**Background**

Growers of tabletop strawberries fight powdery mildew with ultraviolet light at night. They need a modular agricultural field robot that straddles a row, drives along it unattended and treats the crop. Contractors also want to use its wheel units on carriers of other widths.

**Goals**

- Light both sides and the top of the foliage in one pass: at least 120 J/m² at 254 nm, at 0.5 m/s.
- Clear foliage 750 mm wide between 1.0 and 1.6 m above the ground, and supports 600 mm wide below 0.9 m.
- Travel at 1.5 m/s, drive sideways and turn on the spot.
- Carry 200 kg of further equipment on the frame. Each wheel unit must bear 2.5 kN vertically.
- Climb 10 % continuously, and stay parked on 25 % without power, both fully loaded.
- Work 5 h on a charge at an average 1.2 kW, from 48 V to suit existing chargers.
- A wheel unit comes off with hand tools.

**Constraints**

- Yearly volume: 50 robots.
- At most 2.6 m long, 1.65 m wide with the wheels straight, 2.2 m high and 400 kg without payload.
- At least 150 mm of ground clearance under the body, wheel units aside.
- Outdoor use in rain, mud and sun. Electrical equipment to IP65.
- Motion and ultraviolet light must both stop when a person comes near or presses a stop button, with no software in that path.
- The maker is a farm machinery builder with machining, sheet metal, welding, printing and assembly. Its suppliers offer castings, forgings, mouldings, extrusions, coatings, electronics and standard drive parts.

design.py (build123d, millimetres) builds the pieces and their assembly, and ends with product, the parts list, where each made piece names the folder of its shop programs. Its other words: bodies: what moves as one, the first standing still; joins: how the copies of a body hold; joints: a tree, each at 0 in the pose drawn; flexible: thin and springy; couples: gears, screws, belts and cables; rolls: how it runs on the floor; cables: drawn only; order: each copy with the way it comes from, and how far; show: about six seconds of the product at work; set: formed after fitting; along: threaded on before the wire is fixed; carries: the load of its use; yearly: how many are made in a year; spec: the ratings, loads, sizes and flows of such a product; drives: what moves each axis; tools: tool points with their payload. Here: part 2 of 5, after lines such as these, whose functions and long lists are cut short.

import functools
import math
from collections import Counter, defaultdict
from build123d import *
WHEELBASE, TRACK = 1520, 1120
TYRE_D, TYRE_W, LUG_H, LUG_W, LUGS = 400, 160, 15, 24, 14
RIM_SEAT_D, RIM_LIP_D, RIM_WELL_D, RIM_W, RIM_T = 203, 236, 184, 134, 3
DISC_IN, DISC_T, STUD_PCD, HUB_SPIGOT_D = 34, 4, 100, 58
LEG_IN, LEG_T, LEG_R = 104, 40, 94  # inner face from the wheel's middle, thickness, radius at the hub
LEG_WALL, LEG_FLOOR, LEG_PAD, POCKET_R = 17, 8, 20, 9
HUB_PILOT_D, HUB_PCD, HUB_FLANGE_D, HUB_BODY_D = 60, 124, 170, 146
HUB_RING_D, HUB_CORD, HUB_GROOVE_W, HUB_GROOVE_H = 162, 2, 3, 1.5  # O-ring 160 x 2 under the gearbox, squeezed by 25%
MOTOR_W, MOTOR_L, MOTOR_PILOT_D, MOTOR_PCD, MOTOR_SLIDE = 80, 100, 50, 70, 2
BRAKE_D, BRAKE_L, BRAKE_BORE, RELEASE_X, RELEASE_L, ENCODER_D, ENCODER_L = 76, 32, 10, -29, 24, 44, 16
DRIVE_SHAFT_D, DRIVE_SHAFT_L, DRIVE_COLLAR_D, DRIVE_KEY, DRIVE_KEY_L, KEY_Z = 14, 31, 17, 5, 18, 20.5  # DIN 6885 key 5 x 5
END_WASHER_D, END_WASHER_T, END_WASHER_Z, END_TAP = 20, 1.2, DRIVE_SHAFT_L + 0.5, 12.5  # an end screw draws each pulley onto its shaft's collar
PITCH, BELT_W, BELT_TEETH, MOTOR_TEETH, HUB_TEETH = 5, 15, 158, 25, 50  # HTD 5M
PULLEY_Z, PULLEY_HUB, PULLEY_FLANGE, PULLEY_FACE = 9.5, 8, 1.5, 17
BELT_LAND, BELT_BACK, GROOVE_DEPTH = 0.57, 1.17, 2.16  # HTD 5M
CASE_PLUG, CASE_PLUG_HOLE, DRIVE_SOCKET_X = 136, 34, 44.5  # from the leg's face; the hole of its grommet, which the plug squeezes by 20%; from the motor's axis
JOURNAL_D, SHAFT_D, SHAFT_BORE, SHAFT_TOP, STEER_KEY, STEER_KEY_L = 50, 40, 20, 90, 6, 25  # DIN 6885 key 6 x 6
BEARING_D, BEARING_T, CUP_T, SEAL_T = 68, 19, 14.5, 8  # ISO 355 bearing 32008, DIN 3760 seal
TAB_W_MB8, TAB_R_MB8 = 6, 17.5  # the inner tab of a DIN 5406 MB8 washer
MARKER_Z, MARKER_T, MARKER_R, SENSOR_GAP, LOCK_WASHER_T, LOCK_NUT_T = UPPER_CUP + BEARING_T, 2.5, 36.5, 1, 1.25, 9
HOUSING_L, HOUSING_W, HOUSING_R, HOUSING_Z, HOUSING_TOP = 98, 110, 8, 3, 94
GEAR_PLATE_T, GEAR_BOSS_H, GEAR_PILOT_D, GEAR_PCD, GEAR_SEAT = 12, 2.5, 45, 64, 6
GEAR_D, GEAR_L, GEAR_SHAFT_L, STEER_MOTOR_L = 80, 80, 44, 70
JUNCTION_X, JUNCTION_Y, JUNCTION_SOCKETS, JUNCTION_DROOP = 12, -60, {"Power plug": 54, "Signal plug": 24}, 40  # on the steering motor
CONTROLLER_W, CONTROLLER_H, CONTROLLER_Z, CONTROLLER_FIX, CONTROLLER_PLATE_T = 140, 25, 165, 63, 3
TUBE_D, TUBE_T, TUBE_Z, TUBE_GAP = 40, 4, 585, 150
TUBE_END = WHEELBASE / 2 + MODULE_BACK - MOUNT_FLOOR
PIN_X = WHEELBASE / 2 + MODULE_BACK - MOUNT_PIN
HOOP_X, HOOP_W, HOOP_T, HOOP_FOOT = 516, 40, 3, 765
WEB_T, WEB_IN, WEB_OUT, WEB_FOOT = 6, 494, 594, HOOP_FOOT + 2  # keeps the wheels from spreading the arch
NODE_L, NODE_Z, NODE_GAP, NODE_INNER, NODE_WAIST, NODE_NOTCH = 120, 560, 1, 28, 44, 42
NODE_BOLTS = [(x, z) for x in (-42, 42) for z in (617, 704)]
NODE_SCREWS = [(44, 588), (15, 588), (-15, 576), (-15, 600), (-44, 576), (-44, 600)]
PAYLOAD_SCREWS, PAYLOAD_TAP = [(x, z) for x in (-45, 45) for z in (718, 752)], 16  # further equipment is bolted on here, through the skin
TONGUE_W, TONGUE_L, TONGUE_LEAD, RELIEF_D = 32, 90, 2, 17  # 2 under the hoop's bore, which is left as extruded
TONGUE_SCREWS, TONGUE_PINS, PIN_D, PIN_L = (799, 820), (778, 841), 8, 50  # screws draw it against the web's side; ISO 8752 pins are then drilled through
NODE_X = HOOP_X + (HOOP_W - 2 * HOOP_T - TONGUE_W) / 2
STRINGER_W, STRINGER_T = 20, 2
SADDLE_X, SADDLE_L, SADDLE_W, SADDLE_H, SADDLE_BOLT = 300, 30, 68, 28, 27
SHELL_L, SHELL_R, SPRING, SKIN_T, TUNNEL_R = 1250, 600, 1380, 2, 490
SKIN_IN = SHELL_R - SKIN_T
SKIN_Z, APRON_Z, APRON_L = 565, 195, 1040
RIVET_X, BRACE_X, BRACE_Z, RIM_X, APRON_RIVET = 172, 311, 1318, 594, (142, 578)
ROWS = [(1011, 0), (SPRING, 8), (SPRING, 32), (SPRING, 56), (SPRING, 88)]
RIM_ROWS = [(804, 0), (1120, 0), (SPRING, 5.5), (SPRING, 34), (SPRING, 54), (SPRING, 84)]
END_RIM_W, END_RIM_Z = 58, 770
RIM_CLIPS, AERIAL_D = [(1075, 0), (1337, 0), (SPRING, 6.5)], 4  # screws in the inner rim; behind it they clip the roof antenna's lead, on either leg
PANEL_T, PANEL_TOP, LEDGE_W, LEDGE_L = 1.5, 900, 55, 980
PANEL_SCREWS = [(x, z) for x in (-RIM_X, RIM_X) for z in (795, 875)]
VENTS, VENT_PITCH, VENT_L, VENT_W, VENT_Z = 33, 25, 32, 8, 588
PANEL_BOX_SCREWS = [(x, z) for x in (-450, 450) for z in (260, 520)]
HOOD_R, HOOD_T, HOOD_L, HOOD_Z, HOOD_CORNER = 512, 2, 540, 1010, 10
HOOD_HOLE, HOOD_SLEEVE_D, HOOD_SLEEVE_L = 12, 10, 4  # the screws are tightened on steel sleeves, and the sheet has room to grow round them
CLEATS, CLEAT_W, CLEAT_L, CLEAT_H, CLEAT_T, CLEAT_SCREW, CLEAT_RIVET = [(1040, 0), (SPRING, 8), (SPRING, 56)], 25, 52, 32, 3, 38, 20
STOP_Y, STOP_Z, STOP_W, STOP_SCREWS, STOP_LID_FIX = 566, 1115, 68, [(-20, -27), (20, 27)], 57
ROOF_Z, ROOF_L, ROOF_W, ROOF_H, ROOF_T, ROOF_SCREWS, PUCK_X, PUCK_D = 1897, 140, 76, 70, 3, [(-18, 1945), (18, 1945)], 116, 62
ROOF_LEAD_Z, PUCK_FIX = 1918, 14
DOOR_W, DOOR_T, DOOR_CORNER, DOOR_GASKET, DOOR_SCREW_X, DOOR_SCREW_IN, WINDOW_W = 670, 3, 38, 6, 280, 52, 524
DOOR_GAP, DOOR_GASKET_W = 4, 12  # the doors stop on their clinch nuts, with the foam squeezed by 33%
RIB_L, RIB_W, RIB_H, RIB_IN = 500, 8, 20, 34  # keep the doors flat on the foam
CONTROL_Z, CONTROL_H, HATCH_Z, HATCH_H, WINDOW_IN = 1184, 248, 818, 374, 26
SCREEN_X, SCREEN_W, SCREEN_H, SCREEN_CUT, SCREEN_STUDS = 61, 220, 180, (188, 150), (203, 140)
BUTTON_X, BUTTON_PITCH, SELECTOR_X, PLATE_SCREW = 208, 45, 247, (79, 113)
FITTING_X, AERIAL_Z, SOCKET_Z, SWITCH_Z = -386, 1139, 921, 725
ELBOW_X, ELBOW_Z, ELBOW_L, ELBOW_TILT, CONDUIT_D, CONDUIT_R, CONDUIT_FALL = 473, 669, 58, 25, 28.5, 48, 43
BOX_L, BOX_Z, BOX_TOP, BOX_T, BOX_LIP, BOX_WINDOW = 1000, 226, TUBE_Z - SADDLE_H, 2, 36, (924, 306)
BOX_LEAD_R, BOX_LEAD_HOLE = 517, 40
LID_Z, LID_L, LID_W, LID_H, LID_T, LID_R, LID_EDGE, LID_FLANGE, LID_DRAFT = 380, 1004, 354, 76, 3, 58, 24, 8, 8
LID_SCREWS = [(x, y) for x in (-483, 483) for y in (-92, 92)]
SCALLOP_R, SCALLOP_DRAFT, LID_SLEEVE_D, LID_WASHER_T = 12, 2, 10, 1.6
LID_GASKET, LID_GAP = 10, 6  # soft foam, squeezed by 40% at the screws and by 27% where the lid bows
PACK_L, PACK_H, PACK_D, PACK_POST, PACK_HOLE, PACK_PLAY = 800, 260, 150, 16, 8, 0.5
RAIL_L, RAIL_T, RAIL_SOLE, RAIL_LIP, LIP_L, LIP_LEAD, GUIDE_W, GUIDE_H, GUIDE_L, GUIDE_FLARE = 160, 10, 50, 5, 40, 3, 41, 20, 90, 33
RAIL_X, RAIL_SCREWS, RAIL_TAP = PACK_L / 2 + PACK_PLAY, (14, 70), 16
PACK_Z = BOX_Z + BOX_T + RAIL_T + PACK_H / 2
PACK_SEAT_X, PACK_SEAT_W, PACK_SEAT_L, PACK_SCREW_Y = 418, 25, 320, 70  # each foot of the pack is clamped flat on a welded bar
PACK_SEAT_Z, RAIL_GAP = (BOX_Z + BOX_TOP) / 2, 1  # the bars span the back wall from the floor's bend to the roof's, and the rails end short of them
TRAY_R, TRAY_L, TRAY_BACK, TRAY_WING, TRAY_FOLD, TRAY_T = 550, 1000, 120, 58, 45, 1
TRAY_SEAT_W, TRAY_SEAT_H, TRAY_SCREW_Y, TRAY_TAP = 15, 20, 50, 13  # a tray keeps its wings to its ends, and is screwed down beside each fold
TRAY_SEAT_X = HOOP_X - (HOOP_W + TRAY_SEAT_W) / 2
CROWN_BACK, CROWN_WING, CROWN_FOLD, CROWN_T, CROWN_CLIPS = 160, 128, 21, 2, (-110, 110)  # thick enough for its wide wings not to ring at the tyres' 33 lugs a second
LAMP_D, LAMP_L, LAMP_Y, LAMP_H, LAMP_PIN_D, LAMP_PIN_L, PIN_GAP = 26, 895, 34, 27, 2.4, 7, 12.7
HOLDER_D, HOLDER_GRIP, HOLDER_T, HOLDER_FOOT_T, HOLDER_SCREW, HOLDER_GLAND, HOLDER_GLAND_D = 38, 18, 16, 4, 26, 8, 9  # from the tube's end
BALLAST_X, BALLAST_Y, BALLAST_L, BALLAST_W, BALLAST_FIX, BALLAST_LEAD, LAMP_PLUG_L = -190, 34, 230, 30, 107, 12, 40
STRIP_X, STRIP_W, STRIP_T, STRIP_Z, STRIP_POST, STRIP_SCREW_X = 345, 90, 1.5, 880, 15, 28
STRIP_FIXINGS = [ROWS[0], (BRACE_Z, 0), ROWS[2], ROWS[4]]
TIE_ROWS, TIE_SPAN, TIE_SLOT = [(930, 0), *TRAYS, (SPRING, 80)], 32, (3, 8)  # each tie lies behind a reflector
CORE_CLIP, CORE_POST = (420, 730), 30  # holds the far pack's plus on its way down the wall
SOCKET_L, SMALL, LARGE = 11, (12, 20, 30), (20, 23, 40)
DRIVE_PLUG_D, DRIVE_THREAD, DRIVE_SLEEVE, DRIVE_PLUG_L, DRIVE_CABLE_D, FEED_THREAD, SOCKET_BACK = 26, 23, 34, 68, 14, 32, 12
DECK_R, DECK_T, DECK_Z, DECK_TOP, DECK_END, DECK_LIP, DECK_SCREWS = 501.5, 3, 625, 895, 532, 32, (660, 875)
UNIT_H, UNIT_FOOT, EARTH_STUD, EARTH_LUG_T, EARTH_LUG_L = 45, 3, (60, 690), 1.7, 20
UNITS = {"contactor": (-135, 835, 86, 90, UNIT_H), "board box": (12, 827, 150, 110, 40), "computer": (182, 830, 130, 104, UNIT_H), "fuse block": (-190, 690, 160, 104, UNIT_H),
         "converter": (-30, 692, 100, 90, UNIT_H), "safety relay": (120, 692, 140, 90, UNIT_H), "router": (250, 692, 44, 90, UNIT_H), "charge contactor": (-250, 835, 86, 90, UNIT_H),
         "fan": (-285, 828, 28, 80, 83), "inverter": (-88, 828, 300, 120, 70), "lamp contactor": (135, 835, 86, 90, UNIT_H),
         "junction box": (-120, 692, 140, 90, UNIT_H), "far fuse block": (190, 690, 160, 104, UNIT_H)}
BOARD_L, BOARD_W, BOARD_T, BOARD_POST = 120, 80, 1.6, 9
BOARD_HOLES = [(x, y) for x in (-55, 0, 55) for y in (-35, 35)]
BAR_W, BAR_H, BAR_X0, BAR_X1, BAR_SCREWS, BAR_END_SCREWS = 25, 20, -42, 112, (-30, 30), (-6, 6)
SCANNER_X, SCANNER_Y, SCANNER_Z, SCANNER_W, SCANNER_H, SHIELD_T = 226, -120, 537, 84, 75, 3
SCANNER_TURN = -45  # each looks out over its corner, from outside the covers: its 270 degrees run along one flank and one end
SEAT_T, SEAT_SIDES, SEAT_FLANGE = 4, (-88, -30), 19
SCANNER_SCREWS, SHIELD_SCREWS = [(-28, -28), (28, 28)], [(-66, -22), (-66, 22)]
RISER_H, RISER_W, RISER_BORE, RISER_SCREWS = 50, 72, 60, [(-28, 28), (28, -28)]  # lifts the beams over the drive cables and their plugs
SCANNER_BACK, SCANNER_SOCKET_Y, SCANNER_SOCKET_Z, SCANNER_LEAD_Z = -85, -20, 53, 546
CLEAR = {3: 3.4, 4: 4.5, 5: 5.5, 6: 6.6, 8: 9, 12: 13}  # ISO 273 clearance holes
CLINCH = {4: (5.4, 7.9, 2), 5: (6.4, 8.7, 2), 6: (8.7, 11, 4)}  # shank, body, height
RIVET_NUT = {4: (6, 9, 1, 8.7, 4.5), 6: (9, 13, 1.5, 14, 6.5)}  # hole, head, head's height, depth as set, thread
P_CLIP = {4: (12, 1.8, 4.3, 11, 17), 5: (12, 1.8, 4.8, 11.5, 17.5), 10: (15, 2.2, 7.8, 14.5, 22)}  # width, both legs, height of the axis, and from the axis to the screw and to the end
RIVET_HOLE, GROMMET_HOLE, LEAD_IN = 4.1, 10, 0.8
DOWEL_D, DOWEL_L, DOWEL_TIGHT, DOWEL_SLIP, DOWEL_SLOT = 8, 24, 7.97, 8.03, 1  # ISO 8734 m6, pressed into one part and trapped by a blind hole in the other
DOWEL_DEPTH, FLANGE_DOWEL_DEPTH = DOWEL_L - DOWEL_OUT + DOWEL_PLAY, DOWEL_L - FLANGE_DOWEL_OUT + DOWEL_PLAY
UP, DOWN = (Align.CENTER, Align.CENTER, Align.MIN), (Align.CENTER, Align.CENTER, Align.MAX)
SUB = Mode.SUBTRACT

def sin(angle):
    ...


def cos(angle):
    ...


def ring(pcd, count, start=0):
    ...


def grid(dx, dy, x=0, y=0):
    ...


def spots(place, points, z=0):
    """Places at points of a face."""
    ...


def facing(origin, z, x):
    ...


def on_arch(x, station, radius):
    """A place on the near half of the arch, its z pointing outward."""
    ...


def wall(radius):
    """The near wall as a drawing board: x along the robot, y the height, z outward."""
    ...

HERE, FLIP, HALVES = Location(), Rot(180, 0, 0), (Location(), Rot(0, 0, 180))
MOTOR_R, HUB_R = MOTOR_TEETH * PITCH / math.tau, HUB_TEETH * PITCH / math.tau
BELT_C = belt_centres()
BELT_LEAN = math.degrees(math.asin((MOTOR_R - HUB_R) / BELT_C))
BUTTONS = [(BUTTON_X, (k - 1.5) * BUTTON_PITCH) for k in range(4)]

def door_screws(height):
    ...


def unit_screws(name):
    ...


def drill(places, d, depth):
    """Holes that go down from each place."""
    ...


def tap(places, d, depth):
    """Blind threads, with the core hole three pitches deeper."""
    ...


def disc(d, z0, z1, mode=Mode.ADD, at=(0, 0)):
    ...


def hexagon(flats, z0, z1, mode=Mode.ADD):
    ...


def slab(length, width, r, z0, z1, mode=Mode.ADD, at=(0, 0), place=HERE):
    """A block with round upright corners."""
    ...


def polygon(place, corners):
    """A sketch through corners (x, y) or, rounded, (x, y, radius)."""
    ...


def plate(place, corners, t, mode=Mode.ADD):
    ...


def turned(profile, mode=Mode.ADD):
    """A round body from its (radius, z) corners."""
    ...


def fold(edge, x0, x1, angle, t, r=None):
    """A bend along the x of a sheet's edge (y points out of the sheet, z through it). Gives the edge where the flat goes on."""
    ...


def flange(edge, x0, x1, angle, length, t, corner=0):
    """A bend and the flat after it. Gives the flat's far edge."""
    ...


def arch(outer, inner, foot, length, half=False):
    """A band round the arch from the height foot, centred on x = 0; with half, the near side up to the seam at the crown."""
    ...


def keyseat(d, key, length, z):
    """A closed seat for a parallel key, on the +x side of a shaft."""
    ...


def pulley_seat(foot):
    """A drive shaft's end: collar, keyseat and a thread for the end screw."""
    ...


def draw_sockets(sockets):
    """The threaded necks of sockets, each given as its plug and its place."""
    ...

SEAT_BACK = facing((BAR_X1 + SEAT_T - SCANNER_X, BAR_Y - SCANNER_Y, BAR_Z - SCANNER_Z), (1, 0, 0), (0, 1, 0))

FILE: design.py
def make_scanner_seat():
    tip, back, sole = SCANNER_W * cos(SCANNER_TURN), BAR_X1 + 2 * SEAT_T - SCANNER_X, Pos(0, 0, -SEAT_T)
    outer, inner = (y - SCANNER_Y for y in SEAT_SIDES)
    with BuildPart() as seat_:
        plate(sole, [(back, outer), (-tip - outer, outer, 8), (0, -tip, 8), (tip, 0, 8), (tip - inner, inner, 8), (back, inner)], SEAT_T)
        flange(sole * Pos(back, 0) * Rot(0, 0, 90), outer, inner, 90, SEAT_FLANGE, SEAT_T, 5)
        drill(spots(Rot(0, 0, SCANNER_TURN), RISER_SCREWS), CLEAR[4], SEAT_T)
        drill([HERE], GROMMET_HOLE, SEAT_T)  # drains the riser
        drill(spots(SEAT_BACK, [(y, 0) for y in BAR_END_SCREWS]), CLEAR[5], SEAT_T)
    return seat_.part


def make_scanner_riser():  # screwed under the scanner first, and then onto the seat
    with BuildPart() as riser:
        slab(RISER_W, RISER_W, 8, 0, RISER_H)
        disc(RISER_BORE, 0, RISER_H, SUB)
        drill(spots(HERE, SCANNER_SCREWS, RISER_H), CLEAR[4], RISER_H)
        drill(spots(HERE, SCANNER_SCREWS, RISER_H - SEAT_T), 8.5, RISER_H)
        tap([Pos(x, y) * FLIP for x, y in RISER_SCREWS], 4, 8)
    return riser.part


def make_scanner_shield():
    with BuildPart() as shield:
        slab(136, 92, 10, 0, SHIELD_T, at=(-22, 0))
        drill(spots(HERE, SHIELD_SCREWS, SHIELD_T), CLEAR[4], SHIELD_T)
    return shield.part


# ======== Frame

def frame_tube(x0, x1, dowels, bolts):
    """The frame clamps' dowels set the tube along and about its axis, so that its cross holes meet the corner mounts'."""
    with BuildPart() as tube:
        with BuildSketch(Plane.YZ.offset(x0)):
            Circle(TUBE_D / 2)
            Circle(TUBE_D / 2 - TUBE_T, mode=SUB)
        extrude(amount=x1 - x0)
        drill(spots(wall(TUBE_D / 2), [(x, 0) for x in dowels]), TUBE_DOWEL_HOLE, TUBE_D)
        drill(spots(wall(TUBE_D / 2), [(x, 0) for x in bolts]), CLEAR[8], TUBE_D)
    return tube.part


STUB_START, TUBE_DOWEL_HOLE = NODE_X - NODE_L / 2, DOWEL_D + 0.1


def make_side_tube():
    return frame_tube(-TUBE_END, TUBE_END, (-NODE_X, NODE_X), (-PIN_X, PIN_X))


def make_stub_tube():  # the upper level stops short of the hatch and the main switch
    return frame_tube(0, TUBE_END - STUB_START, (NODE_X - STUB_START,), (PIN_X - STUB_START,))


NODE_OUTER = SKIN_IN - TRACK / 2
NODE_TAPS = NODE_SCREWS + [(-x, z) for x, z in NODE_SCREWS]  # both hands
TONGUE_MIDDLE = NODE_OUTER - HOOP_W / 2
TONGUE_TAPS, TONGUE_HOLES = ([facing((TONGUE_W / 2, z, TONGUE_MIDDLE), (1, 0, 0), (0, 1, 0)) for z in heights] for heights in (TONGUE_SCREWS, TONGUE_PINS))
NODE_DOWELS = [Pos(0, z, TUBE_D / 2) * FLIP for z in (TUBE_Z, TUBE_Z + TUBE_GAP)]


def clamp_half(z0, z1):
    """Half a frame clamp: x along the tubes, y the height, z from the tubes' middle."""
    slab(NODE_L, HOOP_FOOT - NODE_Z, 4, z0, z1, at=(0, (HOOP_FOOT + NODE_Z) / 2))
    for way in (-1, 1):  # room for the conduit's nut
        slab(NODE_L, NODE_NOTCH, POCKET_R, z0, z1, SUB, (way * (NODE_L + NODE_WAIST) / 2, ELBOW_Z))
    with Locations((0, TUBE_Z), (0, TUBE_Z + TUBE_GAP)):
        Cylinder(TUBE_D / 2, NODE_L, rotation=(0, 90, 0), mode=SUB)


def make_frame_clamp_outer():
    with BuildPart() as clamp:
        clamp_half(NODE_GAP / 2, NODE_OUTER)
        half, end = TONGUE_W / 2, HOOP_FOOT + TONGUE_L
        plate(Pos(0, 0, TONGUE_MIDDLE - half), [(-half, HOOP_FOOT), (half, HOOP_FOOT), (half, end, 4), (-half, end, 4)], TONGUE_W)
        for way in (-1, 1):  # lead-ins
            plate(Plane.YZ.offset(-half).location * Pos(end, TONGUE_MIDDLE + way * half), [(0, 0), (-TONGUE_LEAD, 0), (0, -way * TONGUE_LEAD)], TONGUE_W, SUB)
        for way in (-1, 1):  # reliefs at the tongue's root
            disc(RELIEF_D, NODE_GAP / 2, NODE_OUTER, SUB, (way * (half + RELIEF_D / 2), HOOP_FOOT))
        tap(spots(HERE, NODE_TAPS, NODE_OUTER), 5, 11.5)
        tap(spots(HERE, PAYLOAD_SCREWS, NODE_OUTER), 8, PAYLOAD_TAP)
        tap([Pos(x, z, NODE_GAP / 2) * FLIP for x, z in NODE_BOLTS], 8, 19)
        drill([p * Pos(0, 0, 1) for p in NODE_DOWELS], DOWEL_TIGHT, DOWEL_DEPTH + 1)
        drill(TONGUE_TAPS, 8, TONGUE_W)
        drill(TONGUE_HOLES, PIN_D, TONGUE_W)
    return clamp.part


def make_frame_clamp_inner():
    back = -NODE_GAP / 2 - NODE_INNER
    with BuildPart() as clamp:
        clamp_half(back, -NODE_GAP / 2)
        drill(spots(HERE, NODE_BOLTS), CLEAR[8], -back)
        tap([Pos(0, DECK_SCREWS[0], back) * FLIP], 6, 14)
    return clamp.part


def make_tube_saddle():
    with BuildPart() as saddle:
        slab(SADDLE_L, SADDLE_W, 0, NODE_GAP / 2, SADDLE_H)
        Cylinder(TUBE_D / 2, SADDLE_L, rotation=(0, 90, 0), mode=SUB)
        drill(spots(HERE, [(0, -SADDLE_BOLT), (0, SADDLE_BOLT)], SADDLE_H), CLEAR[6], SADDLE_H)
    return saddle.part


HOOP_RIVETS = [half * on_arch(0, row, SKIN_IN) for half in HALVES for row in ROWS]
HOOP_NUTS = [half * wall(SKIN_IN - HOOP_W) * Pos(0, DECK_SCREWS[1]) * FLIP for half in HALVES]
HOOP_BOLTS, HOOP_PINS = ([facing((HOOP_W / 2, way * (SKIN_IN - HOOP_W / 2), z), (1, 0, 0), (0, 1, 0)) for way in (-1, 1) for z in heights] for heights in (TONGUE_SCREWS, TONGUE_PINS))


def make_hoop():
    r = SKIN_IN - HOOP_W / 2
    with BuildPart() as hoop:
        with BuildLine(Plane.YZ) as path:
            Line((-r, HOOP_FOOT), (-r, SPRING))
            ThreePointArc((-r, SPRING), (0, SPRING + r), (r, SPRING))
            Line((r, SPRING), (r, HOOP_FOOT))
        with BuildSketch(Plane.XY.offset(HOOP_FOOT)):
            with Locations((0, -r)):
                RectangleRounded(HOOP_W, HOOP_W, HOOP_T)
                Rectangle(HOOP_W - 2 * HOOP_T, HOOP_W - 2 * HOOP_T, mode=SUB)
        sweep(path=path.wire())
        drill([p * Pos(0, 0, 1) for p in HOOP_RIVETS], RIVET_HOLE, HOOP_T + 2)
        drill([p * Pos(0, 0, 1) for p in HOOP_NUTS], RIVET_NUT[6][0], HOOP_T + 2)
        drill(HOOP_BOLTS, CLEAR[8], HOOP_W)
        drill(HOOP_PINS, PIN_D, HOOP_W)
    return hoop.part


def make_hoop_web():
    with BuildPart() as web:
        arch(WEB_OUT, WEB_IN, WEB_FOOT, WEB_T)
        drill(HOOP_BOLTS, CLEAR[8], HOOP_W)
        drill(HOOP_PINS, PIN_D, HOOP_W)
    return web.part


STRINGER_L = 2 * HOOP_X - HOOP_W
STRINGER_HOLES = [(x, 0) for x in (-BRACE_X, -RIVET_X, 0, RIVET_X, BRACE_X)]
STRINGER_NUTS = [Pos(x + dx, 0, -STRINGER_W) * FLIP for x in (-STRIP_X, STRIP_X) for dx in (-STRIP_SCREW_X, STRIP_SCREW_X)]


def make_stringer():
    with BuildPart() as stringer:
        with BuildSketch(Plane.YZ):
            with Locations((0, -STRINGER_W / 2)):
                RectangleRounded(STRINGER_W, STRINGER_W, 2 * STRINGER_T)
                RectangleRounded(STRINGER_W - 2 * STRINGER_T, STRINGER_W - 2 * STRINGER_T, STRINGER_T, mode=SUB)
        extrude(amount=STRINGER_L / 2, both=True)
        drill(spots(HERE, STRINGER_HOLES), RIVET_HOLE, STRINGER_T)
        drill(STRINGER_NUTS, RIVET_NUT[4][0], STRINGER_T)
    return stringer.part


TRAY_SEAT_TAPS = spots(HERE, [(0, -TRAY_SCREW_Y), (0, TRAY_SCREW_Y)])


def make_tray_seat():  # welded to the side of a hoop, it gives a tray a flat bed on the wall and on the arch alike
    with BuildPart() as bar:
        slab(TRAY_SEAT_W, TRAY_BACK, 0, -TRAY_SEAT_H, 0)
        tap(TRAY_SEAT_TAPS, 5, TRAY_TAP)
    return bar.part


STRIP_R = SKIN_IN - STRINGER_W - RIVET_NUT[4][2] - STRIP_POST
STRIP_SCREWS = [half * on_arch(x, row, STRIP_R) for half in HALVES for row in STRIP_FIXINGS for x in (-STRIP_SCREW_X, STRIP_SCREW_X)]
STRIP_TIES = [half * on_arch(0, row, STRIP_R) for half in HALVES for row in TIE_ROWS]


def make_cable_strip():
    with BuildPart() as strip:
        arch(STRIP_R, STRIP_R - STRIP_T, STRIP_Z, STRIP_W)
        fillet(strip.edges().group_by(Axis.Z)[0].filter_by(Axis.Y), 6)
        drill([p * Pos(0, 0, 1) for p in STRIP_SCREWS], CLEAR[4], STRIP_T + 2)
        with Locations(*[p * Pos(side * (TIE_SPAN + TIE_SLOT[0]) / 2, 0, 1) for p in STRIP_TIES for side in (-1, 1)]):
            Box(*TIE_SLOT, STRIP_T + 2, align=DOWN, mode=SUB)
    return strip.part


# ======== Shell

SKIN = wall(SHELL_R)  # the skins are the templates for their rivets: hoops, stringers, rims and battery boxes are drilled through them, after welding
THIN_RIVETS = [*[on_arch(x, row, SHELL_R) for row in ROWS for x in (-RIVET_X, RIVET_X)], *[on_arch(x, row, SHELL_R) for row in RIM_ROWS for x in (-RIM_X, RIM_X)],
               *spots(SKIN, [(-BRACE_X, BRACE_Z), (0, BRACE_Z), (BRACE_X, BRACE_Z), APRON_RIVET, (-APRON_RIVET[0], APRON_RIVET[1])])]
THICK_RIVETS = [on_arch(x, row, SHELL_R) for row in ROWS for x in (-HOOP_X, HOOP_X)]
SKIN_SCREWS = spots(SKIN, [(way * (NODE_X + x), z) for way in (-1, 1) for x, z in NODE_SCREWS])
PAYLOAD_HOLES = spots(SKIN, [(way * NODE_X + x, z) for way in (-1, 1) for x, z in PAYLOAD_SCREWS])
HATCH, CONTROLS, LID = SKIN * Pos(0, HATCH_Z), SKIN * Pos(0, CONTROL_Z), SKIN * Pos(0, LID_Z)


def doorway(place, height):
    slab(WINDOW_W, height - 2 * WINDOW_IN, 15, -SKIN_T, 0, SUB, place=place)
    drill(spots(place, door_screws(height)), CLINCH[6][0], SKIN_T)


@functools.cache
def make_skin_far():
    with BuildPart() as skin:
        arch(SHELL_R, SKIN_IN, SKIN_Z, SHELL_L, half=True)
        plate(wall(SKIN_IN), [(-APRON_L / 2, SKIN_Z), (-APRON_L / 2, APRON_Z, 50), (APRON_L / 2, APRON_Z, 50), (APRON_L / 2, SKIN_Z)], SKIN_T)
        slab(*BOX_WINDOW, 20, -SKIN_T, 0, SUB, place=LID)
        doorway(HATCH, HATCH_H)
        drill([p * Pos(0, 0, 1) for p in THIN_RIVETS + THICK_RIVETS], RIVET_HOLE, SKIN_T + 2)
        drill(SKIN_SCREWS, 6, SKIN_T)
        drill(PAYLOAD_HOLES, CLEAR[8], SKIN_T)
        drill(spots(LID, LID_SCREWS), CLEAR[6], SKIN_T)
        drill(spots(SKIN, [(-ELBOW_X, ELBOW_Z), (ELBOW_X, ELBOW_Z)]), 25.5, SKIN_T)
    return skin.part


def make_skin_near():
    with BuildPart() as skin:
        add(make_skin_far())
        doorway(CONTROLS, CONTROL_H)
        for z, d in ((AERIAL_Z, 16.5), (SOCKET_Z, 40.5), (SWITCH_Z, 22.5)):
            drill([SKIN * Pos(FITTING_X, z)], d, SKIN_T)
    return skin.part


END = facing((SKIN_T / 2, 0, 0), (1, 0, 0), (0, 1, 0))  # the end face's outside: x across the robot, y the height
CLEAT_PLACES = [half * on_arch(0, row, HOOD_R) for half in HALVES for row in CLEATS]

CLEAT_RIVETS = [END * Pos(*tuple((p * Pos(0, 0, CLEAT_RIVET)).position)[1:]) for p in CLEAT_PLACES]
STOPS = spots(END, [(-STOP_Y, STOP_Z), (STOP_Y, STOP_Z)])


def make_end_face():
    with BuildPart() as face:
        arch(SKIN_IN, TUNNEL_R, SKIN_Z, SKIN_T)
        for y in (-TRACK / 2, TRACK / 2):
            drill(spots(END, [(y, TUBE_Z), (y, TUBE_Z + TUBE_GAP)]), TUBE_D + 2, SKIN_T)
            slab(TUBE_D + 2, TUBE_D, 0, -SKIN_T, 0, SUB, (y, TUBE_Z - TUBE_D / 2), END)
        drill(CLEAT_RIVETS, RIVET_HOLE, SKIN_T)
        drill([p for stop in STOPS for p in spots(stop, STOP_SCREWS)], CLINCH[4][0], SKIN_T)
        drill([*STOPS, END * Pos(0, ROOF_LEAD_Z)], GROMMET_HOLE, SKIN_T)
        drill(spots(END, ROOF_SCREWS), CLINCH[5][0], SKIN_T)
    return face.part


def make_end_rim_outer():
    with BuildPart() as rim:
        arch(SKIN_IN, SKIN_IN - SKIN_T, END_RIM_Z, END_RIM_W, half=True)
        drill([on_arch(0, row, SKIN_IN + 1) for row in RIM_ROWS], RIVET_HOLE, SKIN_T + 2)
    return rim.part


RIM_SCREWS = [half * on_arch(0, row, TUNNEL_R + SKIN_T) * half for half in HALVES for row in RIM_CLIPS]


def make_end_rim_inner():
    with BuildPart() as rim:
        arch(TUNNEL_R + SKIN_T, TUNNEL_R, END_RIM_Z, END_RIM_W)
        drill([half * wall(TUNNEL_R + SKIN_T) * Pos(0, z) for half in HALVES for _, z in PANEL_SCREWS[:2]], CLINCH[5][0], SKIN_T)
        drill([p * Pos(0, 0, 1) for p in RIM_SCREWS], CLEAR[5], SKIN_T + 2)
    return rim.part


PANEL = wall(TUNNEL_R - PANEL_T)


def make_inner_panel():
    end, apron, top = SHELL_L / 2 - SKIN_T, APRON_L / 2, PANEL_TOP - 2 * PANEL_T
    with BuildPart() as panel:
        plate(PANEL, [(-end, top), (-end, SKIN_Z, 4), (-apron, SKIN_Z, 10), (-apron, APRON_Z, 30), (apron, APRON_Z, 30), (apron, SKIN_Z, 10), (end, SKIN_Z, 4), (end, top)], PANEL_T)
        ledge = flange(PANEL * Pos(0, top), -LEDGE_L / 2, LEDGE_L / 2, 90, LEDGE_W, PANEL_T, 4)
        for row in (PANEL * Pos(0, VENT_Z), ledge * Pos(0, -LEDGE_W / 2 + 4)):  # air in below the equipment and out above it
            with BuildSketch(Plane(row)) as vents:
                with GridLocations(VENT_PITCH, 1, VENTS, 1):
                    SlotOverall(VENT_L, VENT_W, rotation=90)
            extrude(vents.sketch, PANEL_T, mode=SUB)
        drill(spots(PANEL, PANEL_SCREWS + PANEL_BOX_SCREWS, PANEL_T), CLEAR[5], PANEL_T)
    return panel.part


def make_hood():
    with BuildPart() as hood:
        arch(HOOD_R, HOOD_R - HOOD_T, HOOD_Z, HOOD_L)
        fillet(hood.edges().group_by(Axis.Z)[0].group_by(Axis.X)[-1], HOOD_CORNER)
        drill([Pos(CLEAT_SCREW - HOOD_L / 2, 0, 0) * p * Pos(0, 0, 1) for p in CLEAT_PLACES], HOOD_HOLE, HOOD_T + 2)
    return hood.part


def make_hood_cleat():
    half, knee = CLEAT_W / 2, 2 * CLEAT_T
    with BuildPart() as cleat:
        plate(HERE, [(knee, -half), (CLEAT_L, -half, 3), (CLEAT_L, half, 3), (knee, half)], CLEAT_T)
        flange(Pos(knee, 0) * Rot(0, 0, 90), -half, half, 90, CLEAT_H - knee, CLEAT_T, 3)
        drill([Pos(CLEAT_SCREW, 0, CLEAT_T)], CLINCH[5][0], CLEAT_T)
        drill([facing((CLEAT_T, 0, CLEAT_RIVET), (1, 0, 0), (0, 1, 0))], RIVET_HOLE, CLEAT_T)
    return cleat.part


ROOF_BACK = facing((ROOF_T, 0, -ROOF_Z), (1, 0, 0), (0, 1, 0))
PUCK_SCREWS = [(0, -PUCK_FIX), (0, PUCK_FIX)]


def make_roof_bracket():
    t, knee = ROOF_T, 2 * ROOF_T
    half, rail = ROOF_W / 2 - knee, 12
    with BuildPart() as bracket:
        plate(HERE, [(knee, -half), (ROOF_L, -half), (ROOF_L, half), (knee, half)], t)
        flange(Pos(knee, 0) * Rot(0, 0, 90), t - half, half - t, 90, ROOF_H - knee, t, 4)
        for way in (-1, 1):  # gussets
            side = fold(Pos(0, way * half) * Rot(0, 0, 90 - 90 * way), way * (knee + t), way * ROOF_L, 90, t)
            outline = [(knee + t, 0), (ROOF_L, 0), (ROOF_L, rail, 3), (38, rail, 6), (14, ROOF_H - knee, 3), (0, ROOF_H - knee), (0, t), (knee + t, t)]
            plate(side, [(way * x, *rest) for x, *rest in outline], t)
        drill(spots(ROOF_BACK, ROOF_SCREWS), CLEAR[5], t)
        drill([ROOF_BACK * Pos(0, ROOF_LEAD_Z)], GROMMET_HOLE + 4.5, t)
        drill(spots(Pos(PUCK_X, 0), PUCK_SCREWS, t), CLEAR[4], t)
    return bracket.part


def door(height):
    with BuildSketch() as outline:
        Rectangle(DOOR_W, height)
        chamfer(outline.vertices(), DOOR_CORNER)
        fillet(outline.vertices(), 5)
    extrude(outline.sketch, DOOR_T)
    drill(spots(HERE, door_screws(height), DOOR_T), CLEAR[6], DOOR_T)


def make_service_hatch():
    with BuildPart() as hatch:
        door(HATCH_H)
    return hatch.part


def make_control_plate():
    with BuildPart() as plate_:
        door(CONTROL_H)
        slab(*SCREEN_CUT, 3, 0, DOOR_T, SUB, (SCREEN_X, 0))
        drill(spots(HERE, grid(*SCREEN_STUDS, SCREEN_X), DOOR_T), CLEAR[4], DOOR_T)
        drill(spots(HERE, BUTTONS, DOOR_T), 22.5, DOOR_T)  # IEC 60947-5-1
        drill([Pos(SELECTOR_X, 0, DOOR_T)], 16.5, DOOR_T)
        drill([Pos(*PLATE_SCREW, DOOR_T)], 4, DOOR_T)
    return plate_.part


def make_door_rib():
    with BuildPart() as rib:
        slab(RIB_L, RIB_W, 0, -RIB_H, 0)
    return rib.part


def door_gasket(height):
    with BuildPart() as gasket:
        slab(WINDOW_W + 2 * DOOR_GASKET_W, height - 2 * WINDOW_IN + 2 * DOOR_GASKET_W, 15 + DOOR_GASKET_W, 0, DOOR_GASKET)
        slab(WINDOW_W, height - 2 * WINDOW_IN, 15, 0, DOOR_GASKET, SUB)
    return gasket.part


def make_hatch_gasket():
    return door_gasket(HATCH_H)


def make_control_gasket():
    return door_gasket(CONTROL_H)


# ======== Battery box

BOX_BACK = wall(TUNNEL_R)
BOX_RIVETS = spots(wall(SKIN_IN), [APRON_RIVET, (-APRON_RIVET[0], APRON_RIVET[1])])
SADDLE_HOLES = grid(2 * SADDLE_X, 2 * SADDLE_BOLT, 0, -TRACK / 2)
PACK = BOX_BACK * Pos(0, PACK_Z)
RAILS = {"Pack rail left": Pos(-RAIL_X, -TUNNEL_R - PACK_POST, BOX_Z + BOX_T), "Pack rail right": Pos(RAIL_X, -TUNNEL_R - PACK_POST, BOX_Z + BOX_T)}
RAIL_HOLES = [rail * Pos(math.copysign(GUIDE_W / 2, rail.position.X), -y) for rail in RAILS.values() for y in RAIL_SCREWS]
BOX_LEAD = Pos(0, -BOX_LEAD_R, BOX_TOP)


def make_battery_box():  # its corners stay open and drain it
    t, knee = BOX_T, 2 * BOX_T
    half, low, high, deep = BOX_L / 2 - knee, BOX_Z + knee, BOX_TOP - knee, SKIN_IN - TUNNEL_R
    with BuildPart() as box:
        plate(BOX_BACK, [(-half, low), (half, low), (half, high), (-half, high)], t)
        flange(BOX_BACK * Pos(0, low) * Rot(0, 0, 180), t - half, half - t, 90, deep - knee, t)
        edge = flange(BOX_BACK * Pos(0, high), t - half, half - t, 90, deep - 2 * knee, t)
        flange(edge, -STUB_START + 10, STUB_START - 10, -90, 30, t, 4)
        for way in (-1, 1):
            span = (high - low) / 2 - t
            edge = flange(BOX_BACK * Pos(way * half, (low + high) / 2) * Rot(0, 0, -90 * way), -span, span, 90, deep - 2 * knee, t)
            flange(edge, -span, span, 90, BOX_LIP - knee, t, 4)
        drill(spots(HERE, SADDLE_HOLES, BOX_TOP), CLEAR[6], t)
        drill([BOX_LEAD], BOX_LEAD_HOLE, t)
        drill(RAIL_HOLES, CLEAR[5], t)
        drill(spots(LID, LID_SCREWS, -SKIN_T), CLINCH[6][0], t)
        drill(BOX_RIVETS, RIVET_HOLE, t)
        drill(spots(BOX_BACK, PANEL_BOX_SCREWS, t), CLINCH[5][0], t)
    return box.part


PACK_SEAT_T = PACK_POST - BOX_T
PACK_SEAT_TAPS = spots(Pos(0, PACK_Z - PACK_SEAT_Z), [(0, -PACK_SCREW_Y), (0, PACK_SCREW_Y)], PACK_SEAT_T)


def make_pack_seat():  # its face is masked, and bears on the pack's foot metal to metal
    with BuildPart() as bar:
        slab(PACK_SEAT_W, PACK_SEAT_L, 0, 0, PACK_SEAT_T)
        drill(PACK_SEAT_TAPS, 6, PACK_SEAT_T)
    return bar.part


def lid_form(inset):
    """The lid's dome, or the room inside it, standing on z = 0."""
    edge, high = LID_FLANGE + inset, LID_H - inset
    with BuildPart() as form:
        with BuildSketch():
            RectangleRounded(LID_L - 2 * edge, LID_W - 2 * edge, LID_R - edge)
        extrude(amount=high, taper=LID_DRAFT)
        fillet(form.edges().group_by(Axis.Z)[-1], LID_EDGE - inset)
        with BuildSketch() as scallops:
            with Locations(*[(x + math.copysign(20, x), y) for x, y in LID_SCREWS]):
                SlotCenterToCenter(40, 2 * (SCALLOP_R + inset))
        extrude(scallops.sketch, high, taper=-SCALLOP_DRAFT, mode=SUB)
        on_scallop = lambda face: abs(face.center().X) > LID_SCREWS[-1][0] - 2 * SCALLOP_R and face.bounding_box().size.Y < 4 * SCALLOP_R and min(abs(face.center().Y - y) for _, y in LID_SCREWS) < 2 * SCALLOP_R
        rims = Counter(edge for face in form.faces().filter_by(on_scallop) for edge in face.edges())
        fillet([edge for edge, faces in rims.items() if faces == 1 and edge.center().Z > 1], 9 - inset)
    return form.part


def make_battery_lid():
    with BuildPart() as lid:
        add(lid_form(0))
        slab(LID_L, LID_W, LID_R, 0, LID_T)
        add(lid_form(LID_T), mode=SUB)
        drill(spots(HERE, LID_SCREWS, LID_T), LID_SLEEVE_D + 1, LID_T)
    return lid.part


def make_lid_gasket():
    with BuildPart() as gasket:
        slab(LID_L + 14, LID_W + 14, LID_R + 7, 0, LID_GASKET)
        slab(*BOX_WINDOW, 20, 0, LID_GASKET, SUB)
        drill(spots(HERE, LID_SCREWS, LID_GASKET), LID_SLEEVE_D + 1, LID_GASKET)
    return gasket.part


@functools.cache
def make_pack_rail_right():  # carries the pack's whole depth and guides it onto its seats; the pack has to be lifted over the lip to come out
    lip, top = -PACK_D - 1, RAIL_T + RAIL_LIP
    with BuildPart() as rail:
        plate(HERE, [(-RAIL_SOLE, -RAIL_GAP, 3), (-RAIL_SOLE, -RAIL_L), (GUIDE_W, -RAIL_L), (GUIDE_W, -RAIL_GAP)], RAIL_T)
        plate(HERE, [(0, -RAIL_GAP), (0, -GUIDE_L, 40), (GUIDE_FLARE, -RAIL_L), (GUIDE_W, -RAIL_L), (GUIDE_W, -RAIL_GAP)], RAIL_T + GUIDE_H)
        plate(Plane.YZ.offset(-RAIL_SOLE).location, [(lip, 0), (lip, top), (LIP_LEAD - RAIL_L, top), (-RAIL_L, top - LIP_LEAD), (-RAIL_L, 0)], LIP_L)
        tap([Pos(GUIDE_W / 2, -y) * FLIP for y in RAIL_SCREWS], 5, RAIL_TAP)
    return rail.part


def make_pack_rail_left():
    with BuildPart() as rail:
        add(mirror(make_pack_rail_right(), Plane.YZ, mode=Mode.PRIVATE))
    return rail.part


# ======== Lamp tunnel and equipment; a tray's z points into the tunnel

TRAY_SCREWS = grid(2 * TRAY_SEAT_X, 2 * TRAY_SCREW_Y)
CROWN_CLIP_PLACES = [Pos(x, 0) * FLIP * Rot(0, 0, 90) for x in CROWN_CLIPS]
CROWN_NUTS = [p * Pos(P_CLIP[5][3], 0, -CROWN_T) * FLIP for p in CROWN_CLIP_PLACES]


def reflector(back, wing, angle, t):
    slab(TRAY_L, back, 0, 0, t)
    for side in HALVES:
        flange(side * Pos(0, back / 2), -TRAY_L / 2, TRAY_L / 2, angle, wing, t, 4)
    drill(spots(HERE, TRAY_SCREWS, t), CLEAR[5], t)


HOLDER_GLANDS, HOLDER_SCREWS = (grid(LAMP_L + 2 * x, 2 * LAMP_Y) for x in (HOLDER_GLAND, HOLDER_SCREW))
BALLAST_RIVETS = [(BALLAST_X - BALLAST_FIX, BALLAST_Y), (BALLAST_X + BALLAST_FIX, BALLAST_Y)]


def make_lamp_tray():
    with BuildPart() as tray:
        reflector(TRAY_BACK, TRAY_WING, TRAY_FOLD, TRAY_T)
        drill(spots(HERE, HOLDER_GLANDS, TRAY_T), HOLDER_GLAND_D + 0.5, TRAY_T)
        drill(spots(HERE, HOLDER_SCREWS, TRAY_T), CLINCH[4][0], TRAY_T)
        drill(spots(HERE, BALLAST_RIVETS, TRAY_T), RIVET_HOLE, TRAY_T)
    return tray.part


def make_crown_reflector():
    with BuildPart() as crown:
        reflector(CROWN_BACK, CROWN_WING, CROWN_FOLD, CROWN_T)
        drill(CROWN_NUTS, CLINCH[5][0], CROWN_T)
    return crown.part


DECK_NUTS = sorted({p for name in UNITS for p in unit_screws(name)})
DECK_LOW, DECK_HIGH = ([(-x, z), (x, z)] for x, z in zip((NODE_X, HOOP_X), DECK_SCREWS))
CORE_CLIP_SCREW = Pos(*CORE_CLIP) * Pos(P_CLIP[10][3], 0)


def make_equipment_plate():  # a channel, cut for the units of both sides
    knee, back = 2 * DECK_T, Pos(0, 0, -DECK_T)
    low, high = DECK_Z + knee, DECK_TOP - knee
    with BuildPart() as deck:
        plate(back, [(-DECK_END, low), (DECK_END, low), (DECK_END, high), (-DECK_END, high)], DECK_T)
        for edge in (back * Pos(0, high), back * Pos(0, low) * Rot(0, 0, 180)):
            flange(edge, -DECK_END, DECK_END, 90, DECK_LIP - knee, DECK_T, 4)
        drill(spots(HERE, DECK_LOW + DECK_HIGH), CLEAR[6], DECK_T)
        drill(spots(HERE, DECK_NUTS), CLINCH[4][0], DECK_T)
        drill([Pos(*EARTH_STUD)], CLEAR[5], DECK_T)
        drill([CORE_CLIP_SCREW], CLINCH[6][0], DECK_T)
    return deck.part


def make_start_up_board():
    with BuildPart() as board:
        slab(BOARD_L, BOARD_W, 0, 0, BOARD_T)
        drill(spots(HERE, BOARD_HOLES, BOARD_T), 3.2, BOARD_T)
    return board.part


# ======== Bought parts: wheel and drive

def make_tyre():
    r, half, bead, lip = TYRE_D / 2, TYRE_W / 2, RIM_W / 2, RIM_LIP_D / 2
    crown = r - LUG_H
    top = math.sqrt(r ** 2 - (LUG_W / 2) ** 2)
    with BuildPart() as lug:
        for z, turn, drop, width in ((-7, -10.5, 0, LUG_W), (22, -2.5, 0, LUG_W), (44, 3, 3, LUG_W + 4), (half - 4, 8, 12, LUG_W), (half + 2, 9.5, 40, LUG_W - 4)):
            with BuildSketch(Plane(Pos(0, 0, z) * Rot(0, 0, turn))):
                Polygon((r - 46, -width / 2), (top - drop, -width / 2), (top - drop, width / 2), (r - 46, width / 2), align=None)
        loft(ruled=True)
    lug = lug.part
    with BuildPart() as tyre:
        with BuildSketch(Plane.XZ):
            with BuildLine():
                Polyline((lip, -bead), (RIM_SEAT_D / 2, -bead), (RIM_SEAT_D / 2, bead), (lip, bead))
                ThreePointArc((crown - 12, half - 10), (crown, 0), (crown - 12, 10 - half))
                for way in (-1, 1):
                    ThreePointArc((lip, way * bead), (crown - 40, way * half), (crown - 12, way * (half - 10)))
            make_face()
        revolve(axis=Axis.Z)
        add([(lug.mirror(Plane.XY) if k % 2 else lug).rotate(Axis.Z, 180 * k / LUGS + 3) for k in range(2 * LUGS)])
        turned([(RIM_SEAT_D / 2 - 1, 12 - bead), (150, 6 - bead), (165, 12 - bead), (crown - 8, 0), (165, bead - 12), (150, bead - 6), (RIM_SEAT_D / 2 - 1, bead - 12)], SUB)  # air
    return tyre.part


def make_rim():
    seat_r, lip, well, half, t = RIM_SEAT_D / 2, RIM_LIP_D / 2, RIM_WELL_D / 2, RIM_W / 2, RIM_T
    outside = [(lip, half + 2 * t), (lip, half), (seat_r, half), (seat_r, half - 18, 3), (well, half - 26, 3)]
    inside = [(lip - t, half + 2 * t), (lip - t - 2, half + t), (seat_r - t, half + t, 4), (seat_r - t, half - 17, 3), (well - t, half - 25, 3)]
    mirrored = lambda points: [(x, -z, *rest) for x, z, *rest in points]
    with BuildPart() as rim:
        turned(outside + mirrored(outside)[::-1] + mirrored(inside) + inside[::-1])
        disc(RIM_WELL_D - t, -DISC_IN - DISC_T, -DISC_IN)
        disc(HUB_SPIGOT_D + 0.2, -half, half, SUB)
        drill(spots(HERE, ring(STUD_PCD, 4, 45)), CLEAR[12], half)
        disc(8, -DISC_IN - 28, -DISC_IN - DISC_T, at=(80, 0))  # valve
    return rim.part


HUB_FACE = -LEG_IN - DISC_IN  # where the wheel's disc lies, from the leg's inner face
HUB_END = HUB_FACE + 16


def make_hub_gearbox():
    with BuildPart() as case:
        turned([(DRIVE_SHAFT_D / 2 + 0.2, 6), (HUB_PILOT_D / 2 - 0.52, 6), (HUB_PILOT_D / 2 - 0.02, 5.5), (HUB_PILOT_D / 2 - 0.02, 0), (HUB_FLANGE_D / 2, 0), (HUB_FLANGE_D / 2, -22, 2), (HUB_BODY_D / 2, -22, 3),
                (HUB_BODY_D / 2, HUB_END, 4), (35.2, HUB_END), (35.2, HUB_END + 40), (DRIVE_SHAFT_D / 2 + 0.2, HUB_END + 40)])
        tap(spots(HERE, ring(HUB_PCD, 6)), 8, 15)
    return case.part


def make_hub_gearbox_input():
    with BuildPart() as shaft:
        disc(DRIVE_SHAFT_D, HUB_END + 10.2, DRIVE_SHAFT_L)
        pulley_seat(6.5)
    return shaft.part


def make_hub_gearbox_output():
    with BuildPart() as hub:
        turned([(0, HUB_END + 10), (DRIVE_SHAFT_D / 2 + 0.2, HUB_END + 10), (DRIVE_SHAFT_D / 2 + 0.2, HUB_END + 39.8), (35, HUB_END + 39.8), (35, HUB_END - 1), (65, HUB_END - 1), (65, HUB_FACE), (HUB_SPIGOT_D / 2, HUB_FACE), (HUB_SPIGOT_D / 2, HUB_FACE - 16, 2), (0, HUB_FACE - 16)])
        for stud in ring(STUD_PCD, 4, 45):
            disc(12, HUB_FACE - 22, HUB_FACE, at=stud)
    return hub.part


def make_drive_motor():
    with BuildPart() as motor:
        slab(MOTOR_W, MOTOR_W, 8, -14, 0)
        disc(MOTOR_W - 2, -MOTOR_L, 0)
        slab(MOTOR_W, MOTOR_W, 14, -MOTOR_L, 10 - MOTOR_L)
        disc(MOTOR_PILOT_D, 0, 3)
        disc(DRIVE_SHAFT_D + 0.4, -MOTOR_L, 3, SUB)
        disc(41, 15 - MOTOR_L, -15, SUB)
        tap(spots(HERE, ring(MOTOR_PCD, 4, 45)), 5, 10)
    return motor.part


def make_drive_rotor():
    with BuildPart() as rotor:
        disc(DRIVE_SHAFT_D, 1 - MOTOR_L, DRIVE_SHAFT_L)
        disc(40, 16 - MOTOR_L, -16)
        disc(BRAKE_BORE, -MOTOR_L - BRAKE_L - 10, 1 - MOTOR_L)
        pulley_seat(3.5)
    return rotor.part


def make_drive_brake():
    r, bore = BRAKE_D / 2, BRAKE_BORE / 2 + 0.2
    with BuildPart() as brake:
        turned([(bore, 0), (r - 5, 0), (r - 5, -6), (r, -6), (r, -BRAKE_L, 2), (bore, -BRAKE_L)])
        disc(10, -BRAKE_L - RELEASE_L, -BRAKE_L, at=(RELEASE_X, 0))  # the hand release's cam shaft
        with BuildSketch(Plane.XY.offset(-BRAKE_L - RELEASE_L)) as socket:
            with Locations((RELEASE_X, 0)):
                RegularPolygon(2.5, 6, major_radius=False)
        extrude(socket.sketch, 6, mode=SUB)
    return brake.part


def make_encoder():
    with BuildPart() as encoder:
        turned([(5.2, 0), (ENCODER_D / 2, 0), (ENCODER_D / 2, -ENCODER_L, 2), (0, -ENCODER_L), (0, -12), (5.2, -12)])
    return encoder.part


DRIVE_SOCKET = facing((DRIVE_SOCKET_X, 0, MOTOR_L + BRAKE_L - CASE_PLUG), (1, 0, 0), (0, 1, 0))


def make_drive_encoder():  # its case carries the one socket for windings, Hall sensors, brake and encoder
    with BuildPart() as encoder:
        add(make_encoder())
        slab(DRIVE_SOCKET_X - 15, DRIVE_PLUG_D, 0, -ENCODER_L, 0, at=((DRIVE_SOCKET_X + 15) / 2, 0))
        with Locations(DRIVE_SOCKET):
            Cylinder(DRIVE_PLUG_D / 2 - 0.5, DRIVE_SOCKET_X - BRAKE_D / 2 - 0.5, align=DOWN)
            Cylinder(DRIVE_THREAD / 2, SOCKET_L, align=UP)
    return encoder.part


def pulley(teeth, flanged):
    r, length = teeth * PITCH / math.tau - BELT_LAND, PULLEY_HUB + PULLEY_FACE + 2 * PULLEY_FLANGE
    keyway = DRIVE_SHAFT_D / 2 + 2.3
    groove = polygon(HERE, [(0.3, 1.8), (-GROOVE_DEPTH, 1.5, 1.4), (-GROOVE_DEPTH, -1.5, 1.4), (0.3, -1.8)])
    with BuildPart() as wheel:
        with BuildSketch(Plane.XY.offset(PULLEY_HUB + PULLEY_FLANGE)):
            Circle(r)
            with PolarLocations(r, teeth):
                add(groove, mode=SUB)
        extrude(amount=PULLEY_FACE)
        disc(30, 0, PULLEY_HUB + PULLEY_FLANGE)
        if flanged:
            disc(2 * r + 5, PULLEY_HUB, PULLEY_HUB + PULLEY_FLANGE)
            disc(2 * r + 5, length - PULLEY_FLANGE, length)
        disc(DRIVE_SHAFT_D, 0, length, SUB)
        slab(keyway, DRIVE_KEY, 0, 0, length, SUB, (keyway / 2, 0))
        disc(END_WASHER_D + 1, END_WASHER_Z - PULLEY_Z, length, SUB)
    return wheel.part


def make_belt():
    run, lean = BELT_C * cos(BELT_LEAN), math.radians(BELT_LEAN)
    wrap = HUB_R * (math.pi - 2 * lean)

    def point(s, out):
        """s along the pitch line, clockwise from where the belt leaves the motor's pulley."""
        if s < run:
            return (MOTOR_R + out) * math.sin(lean) + s * math.cos(lean), (MOTOR_R + out) * math.cos(lean) - s * math.sin(lean)
        if s < run + wrap:
            turn = math.pi / 2 - lean - (s - run) / HUB_R
            return BELT_C + (HUB_R + out) * math.cos(turn), (HUB_R + out) * math.sin(turn)
        if s < 2 * run + wrap:
            s -= run + wrap
            return BELT_C + (HUB_R + out) * math.sin(lean) - s * math.cos(lean), -(HUB_R + out) * math.cos(lean) - s * math.sin(lean)
        turn = lean - math.pi / 2 - (s - 2 * run - wrap) / MOTOR_R
        return (MOTOR_R + out) * math.cos(turn), (MOTOR_R + out) * math.sin(turn)

    tooth = [(-1.7, 0), (-0.8, 1.8), (0.8, 1.8), (1.7, 0)]
    a, b = point(0, BELT_BACK), point(run, BELT_BACK)
    with BuildPart() as belt:
        with BuildSketch():
            with BuildLine():
                Line(a, b)
                ThreePointArc(b, (BELT_C + HUB_R + BELT_BACK, 0), (b[0], -b[1]))
                Line((b[0], -b[1]), (a[0], -a[1]))
                ThreePointArc((a[0], -a[1]), (-MOTOR_R - BELT_BACK, 0), a)
            make_face()
            Polygon(*[point((k + 0.5) * PITCH + u, -BELT_LAND - h) for k in range(BELT_TEETH) for u, h in tooth][::-1], align=None, mode=SUB)
        extrude(amount=BELT_W / 2, both=True)
    return belt.part


def make_hub_o_ring():
    with BuildPart() as o_ring:
        Torus(HUB_RING_D / 2, HUB_CORD / 2)
    return o_ring.part


def key(size, length):
    """DIN 6885 A, lying along y on z = 0."""
    with BuildPart() as part:
        with BuildSketch():
            SlotOverall(length, size, rotation=90)
        extrude(amount=size)
    return part.part


# ======== Bought parts: steering

RACE_OUT, RACE_SLOPE = 28.2, 0.25


def make_bearing_cup():
    with BuildPart() as cup:
        turned([(RACE_OUT, 0), (BEARING_D / 2, 0, 1), (BEARING_D / 2, CUP_T), (RACE_OUT + RACE_SLOPE * CUP_T, CUP_T)])
    return cup.part


def make_bearing_cone():  # rollers and cage as one ring
    with BuildPart() as cone:
        turned([(SHAFT_D / 2, 0), (23, 0), (23, 2), (RACE_OUT + 2 * RACE_SLOPE - 0.04, 2), (RACE_OUT + 15 * RACE_SLOPE - 0.04, 15), (27, 16), (27, BEARING_T), (SHAFT_D / 2, BEARING_T, 1)])
    return cone.part


def make_shaft_seal():
    with BuildPart() as seal:
        turned([(JOURNAL_D / 2 + 1, 0), (BEARING_D / 2, 0), (BEARING_D / 2, SEAL_T), (BEARING_D / 2 - 2, SEAL_T), (BEARING_D / 2 - 2, 2), (JOURNAL_D / 2 + 3, 2), (JOURNAL_D / 2 + 2.5, 7),
                (JOURNAL_D / 2, 7), (JOURNAL_D / 2, 5)])
    return seal.part

def make_lock_washer():  # DIN 5406 MB8; one tab is bent up once the nut is set, and is drawn bent throughout
    with BuildPart() as washer:
        with BuildSketch():
            Circle(25)
            with PolarLocations(27.5, 12, 15):
                Rectangle(7, 5)
            Circle(SHAFT_D / 2 + 0.2, mode=SUB)
            with Locations((0, TAB_R_MB8)):
                Rectangle(TAB_W_MB8, TAB_W_MB8, align=(Align.CENTER, Align.MIN))
        extrude(amount=LOCK_WASHER_T)
        slab(4, 5, 0, 0, LOCK_WASHER_T, at=(26, 0))
        slab(LOCK_WASHER_T, 5, 0, LOCK_WASHER_T, 6, at=(28 - LOCK_WASHER_T / 2, 0))
    return washer.part


def make_lock_nut():  # DIN 981 KM8
    with BuildPart() as nut:
        turned([(SHAFT_D / 2, 0), (25, 0), (29, 2), (29, LOCK_NUT_T), (SHAFT_D / 2, LOCK_NUT_T)])
        with PolarLocations(29, 4):
            Box(5, 6, 3 * LOCK_NUT_T, mode=SUB)
    return nut.part


STEER_KEY_Z = 15 - GEAR_SHAFT_L


def make_steering_gearbox():
    with BuildPart() as case:
        disc(GEAR_PILOT_D - 0.04, -3, 0)
        disc(GEAR_D, 0, GEAR_L - 14)
        slab(MOTOR_W, MOTOR_W, 8, GEAR_L - 14, GEAR_L)
        disc(SHAFT_BORE + 0.4, -3, GEAR_L, SUB)
        disc(60.4, 20, 44, SUB)
        tap(spots(FLIP, ring(GEAR_PCD, 4, 45)), 6, 12)
    return case.part


def make_steering_gearbox_output():
    with BuildPart() as shaft:
        disc(SHAFT_BORE - 0.02, -GEAR_SHAFT_L, 21)
        disc(60, 20, 44)
        disc(DRIVE_SHAFT_D + 0.4, 24, 44, SUB)
        keyseat(SHAFT_BORE, STEER_KEY, STEER_KEY_L, STEER_KEY_Z)
    return shaft.part


MOTOR_SOCKETS = [(plug, facing((JUNCTION_X, JUNCTION_Y, z), (0, -1, 0), (cos(JUNCTION_DROOP), 0, -sin(JUNCTION_DROOP)))) for plug, z in JUNCTION_SOCKETS.items()]


def make_steering_motor():
    with BuildPart() as motor:
        slab(MOTOR_W, MOTOR_W, 8, 0, 8)
        disc(MOTOR_W - 2, 8, STEER_MOTOR_L)
        slab(28, 36, 3, 12, STEER_MOTOR_L - 2, at=(JUNCTION_X, JUNCTION_Y + 18))
        draw_sockets(MOTOR_SOCKETS)
        disc(DRIVE_SHAFT_D + 0.4, 0, STEER_MOTOR_L, SUB)
        disc(41, 12, STEER_MOTOR_L - 12, SUB)
    return motor.part


def make_steering_rotor():
    with BuildPart() as rotor:
        disc(DRIVE_SHAFT_D, 24.2 - GEAR_L, STEER_MOTOR_L - 1)
        disc(40, 13, STEER_MOTOR_L - 13)
        disc(10, STEER_MOTOR_L - 1, STEER_MOTOR_L + 10)
    return rotor.part


def make_motor_controller():
    with BuildPart() as controller:
        slab(CONTROLLER_W, CONTROLLER_W, 4, 0, 4)
        slab(CONTROLLER_W - 28, CONTROLLER_W - 20, 5, 4, CONTROLLER_H)
        slab(CONTROLLER_W - 40, 10, 0, 4, 16, at=(0, 5 - CONTROLLER_W / 2))  # the drive's leads are potted in here
        drill(spots(HERE, grid(2 * CONTROLLER_FIX, 2 * CONTROLLER_FIX), 4), CLEAR[4], 4)
    return controller.part


SENSOR_IN, SENSOR_OUT = HOUSING_W / 2 - MARKER_R - SENSOR_GAP, 8
SENSOR_SOCKETS = [("Signal plug", Pos(0, 0, SENSOR_OUT))]
SCANNER_SOCKETS = [("Signal plug", facing((SCANNER_BACK, SCANNER_SOCKET_Y, SCANNER_SOCKET_Z), (-1, 0, 0), (0, 0, -1)))]


def make_homing_sensor():
    with BuildPart() as sensor:
        disc(8, -SENSOR_IN, SENSOR_OUT)
        hexagon(13, 0, 4)
        draw_sockets(SENSOR_SOCKETS)
    return sensor.part


def make_laser_scanner():
    with BuildPart() as scanner:
        slab(SCANNER_W / 2 - SCANNER_BACK, SCANNER_W, 8, 0, 28, at=((SCANNER_W / 2 + SCANNER_BACK) / 2, 0))
        turned([(0, 28), (30, 28), (38, 60), (38, SCANNER_H - 6, 3), (0, SCANNER_H - 6)])
        slab(44, 64, 4, 0, SCANNER_H, at=(SCANNER_BACK + 22, 0))
        front = Rot(0, 0, 90) * wall(SCANNER_W / 2)
        slab(48, 16, 2, -1, 0, SUB, (7, 14), front)  # its display
        flanks = [Pos(x, 0, z) * half * wall(r) for half in HALVES for x, z, r in ((-66, 14, SCANNER_W / 2), (-18, 14, SCANNER_W / 2), (12, 14, SCANNER_W / 2), (-52, 54, 32))]
        with Locations(*flanks, front * Pos(-28, 14)):  # the heads of its case's screws
            Cylinder(3.5, 1.5, align=UP)
        draw_sockets(SCANNER_SOCKETS)
        tap([Pos(x, y) * FLIP for x, y in SCANNER_SCREWS], 4, 9)
        tap(spots(HERE, SHIELD_SCREWS, SCANNER_H), 4, 9)
    return scanner.part


# ======== Bought parts: fittings, each with the panel's face at z = 0

def angled_plug(size):
    """It stands on its socket's foot, and its lead leaves along x."""
    d, level, reach = size
    with BuildPart() as plug:
        disc(round(1.28 * d), 2, 14)  # coupling ring
        disc(round(1.1 * d), 14, level + d / 2)
        with Locations((reach / 2, 0, level)):
            Cylinder(d / 2 - 0.5, reach, rotation=(0, 90, 0))
        disc(d, 0, SOCKET_L, SUB)
    return plug.part


def straight_plug(length):
    d = SMALL[0]
    with BuildPart() as plug:
        disc(round(1.28 * d), 2, 14)
        if length > 14:
            disc(d, 14, length)
        disc(d, 0, SOCKET_L, SUB)
    return plug.part


def make_drive_plug():  # M23
    r, bore, ribs = DRIVE_PLUG_D / 2, DRIVE_CABLE_D / 2, round((DRIVE_PLUG_L - DRIVE_SLEEVE) / 5)
    pitch = (DRIVE_PLUG_L - DRIVE_SLEEVE) / ribs
    guard = [(r - 2 - 0.3 * k - groove, DRIVE_SLEEVE + pitch * (k + step)) for k in range(ribs) for groove, step in ((0, 0), (0, 0.6), (1, 0.6), (1, 1))]  # spiral bend guard
    with BuildPart() as plug:
        turned([(0, SOCKET_L), (DRIVE_THREAD / 2, SOCKET_L), (DRIVE_THREAD / 2, 1), (r, 1), (r, DRIVE_SLEEVE), *guard, (bore, DRIVE_PLUG_L), (bore, DRIVE_SLEEVE), (0, DRIVE_SLEEVE)])
    return plug.part
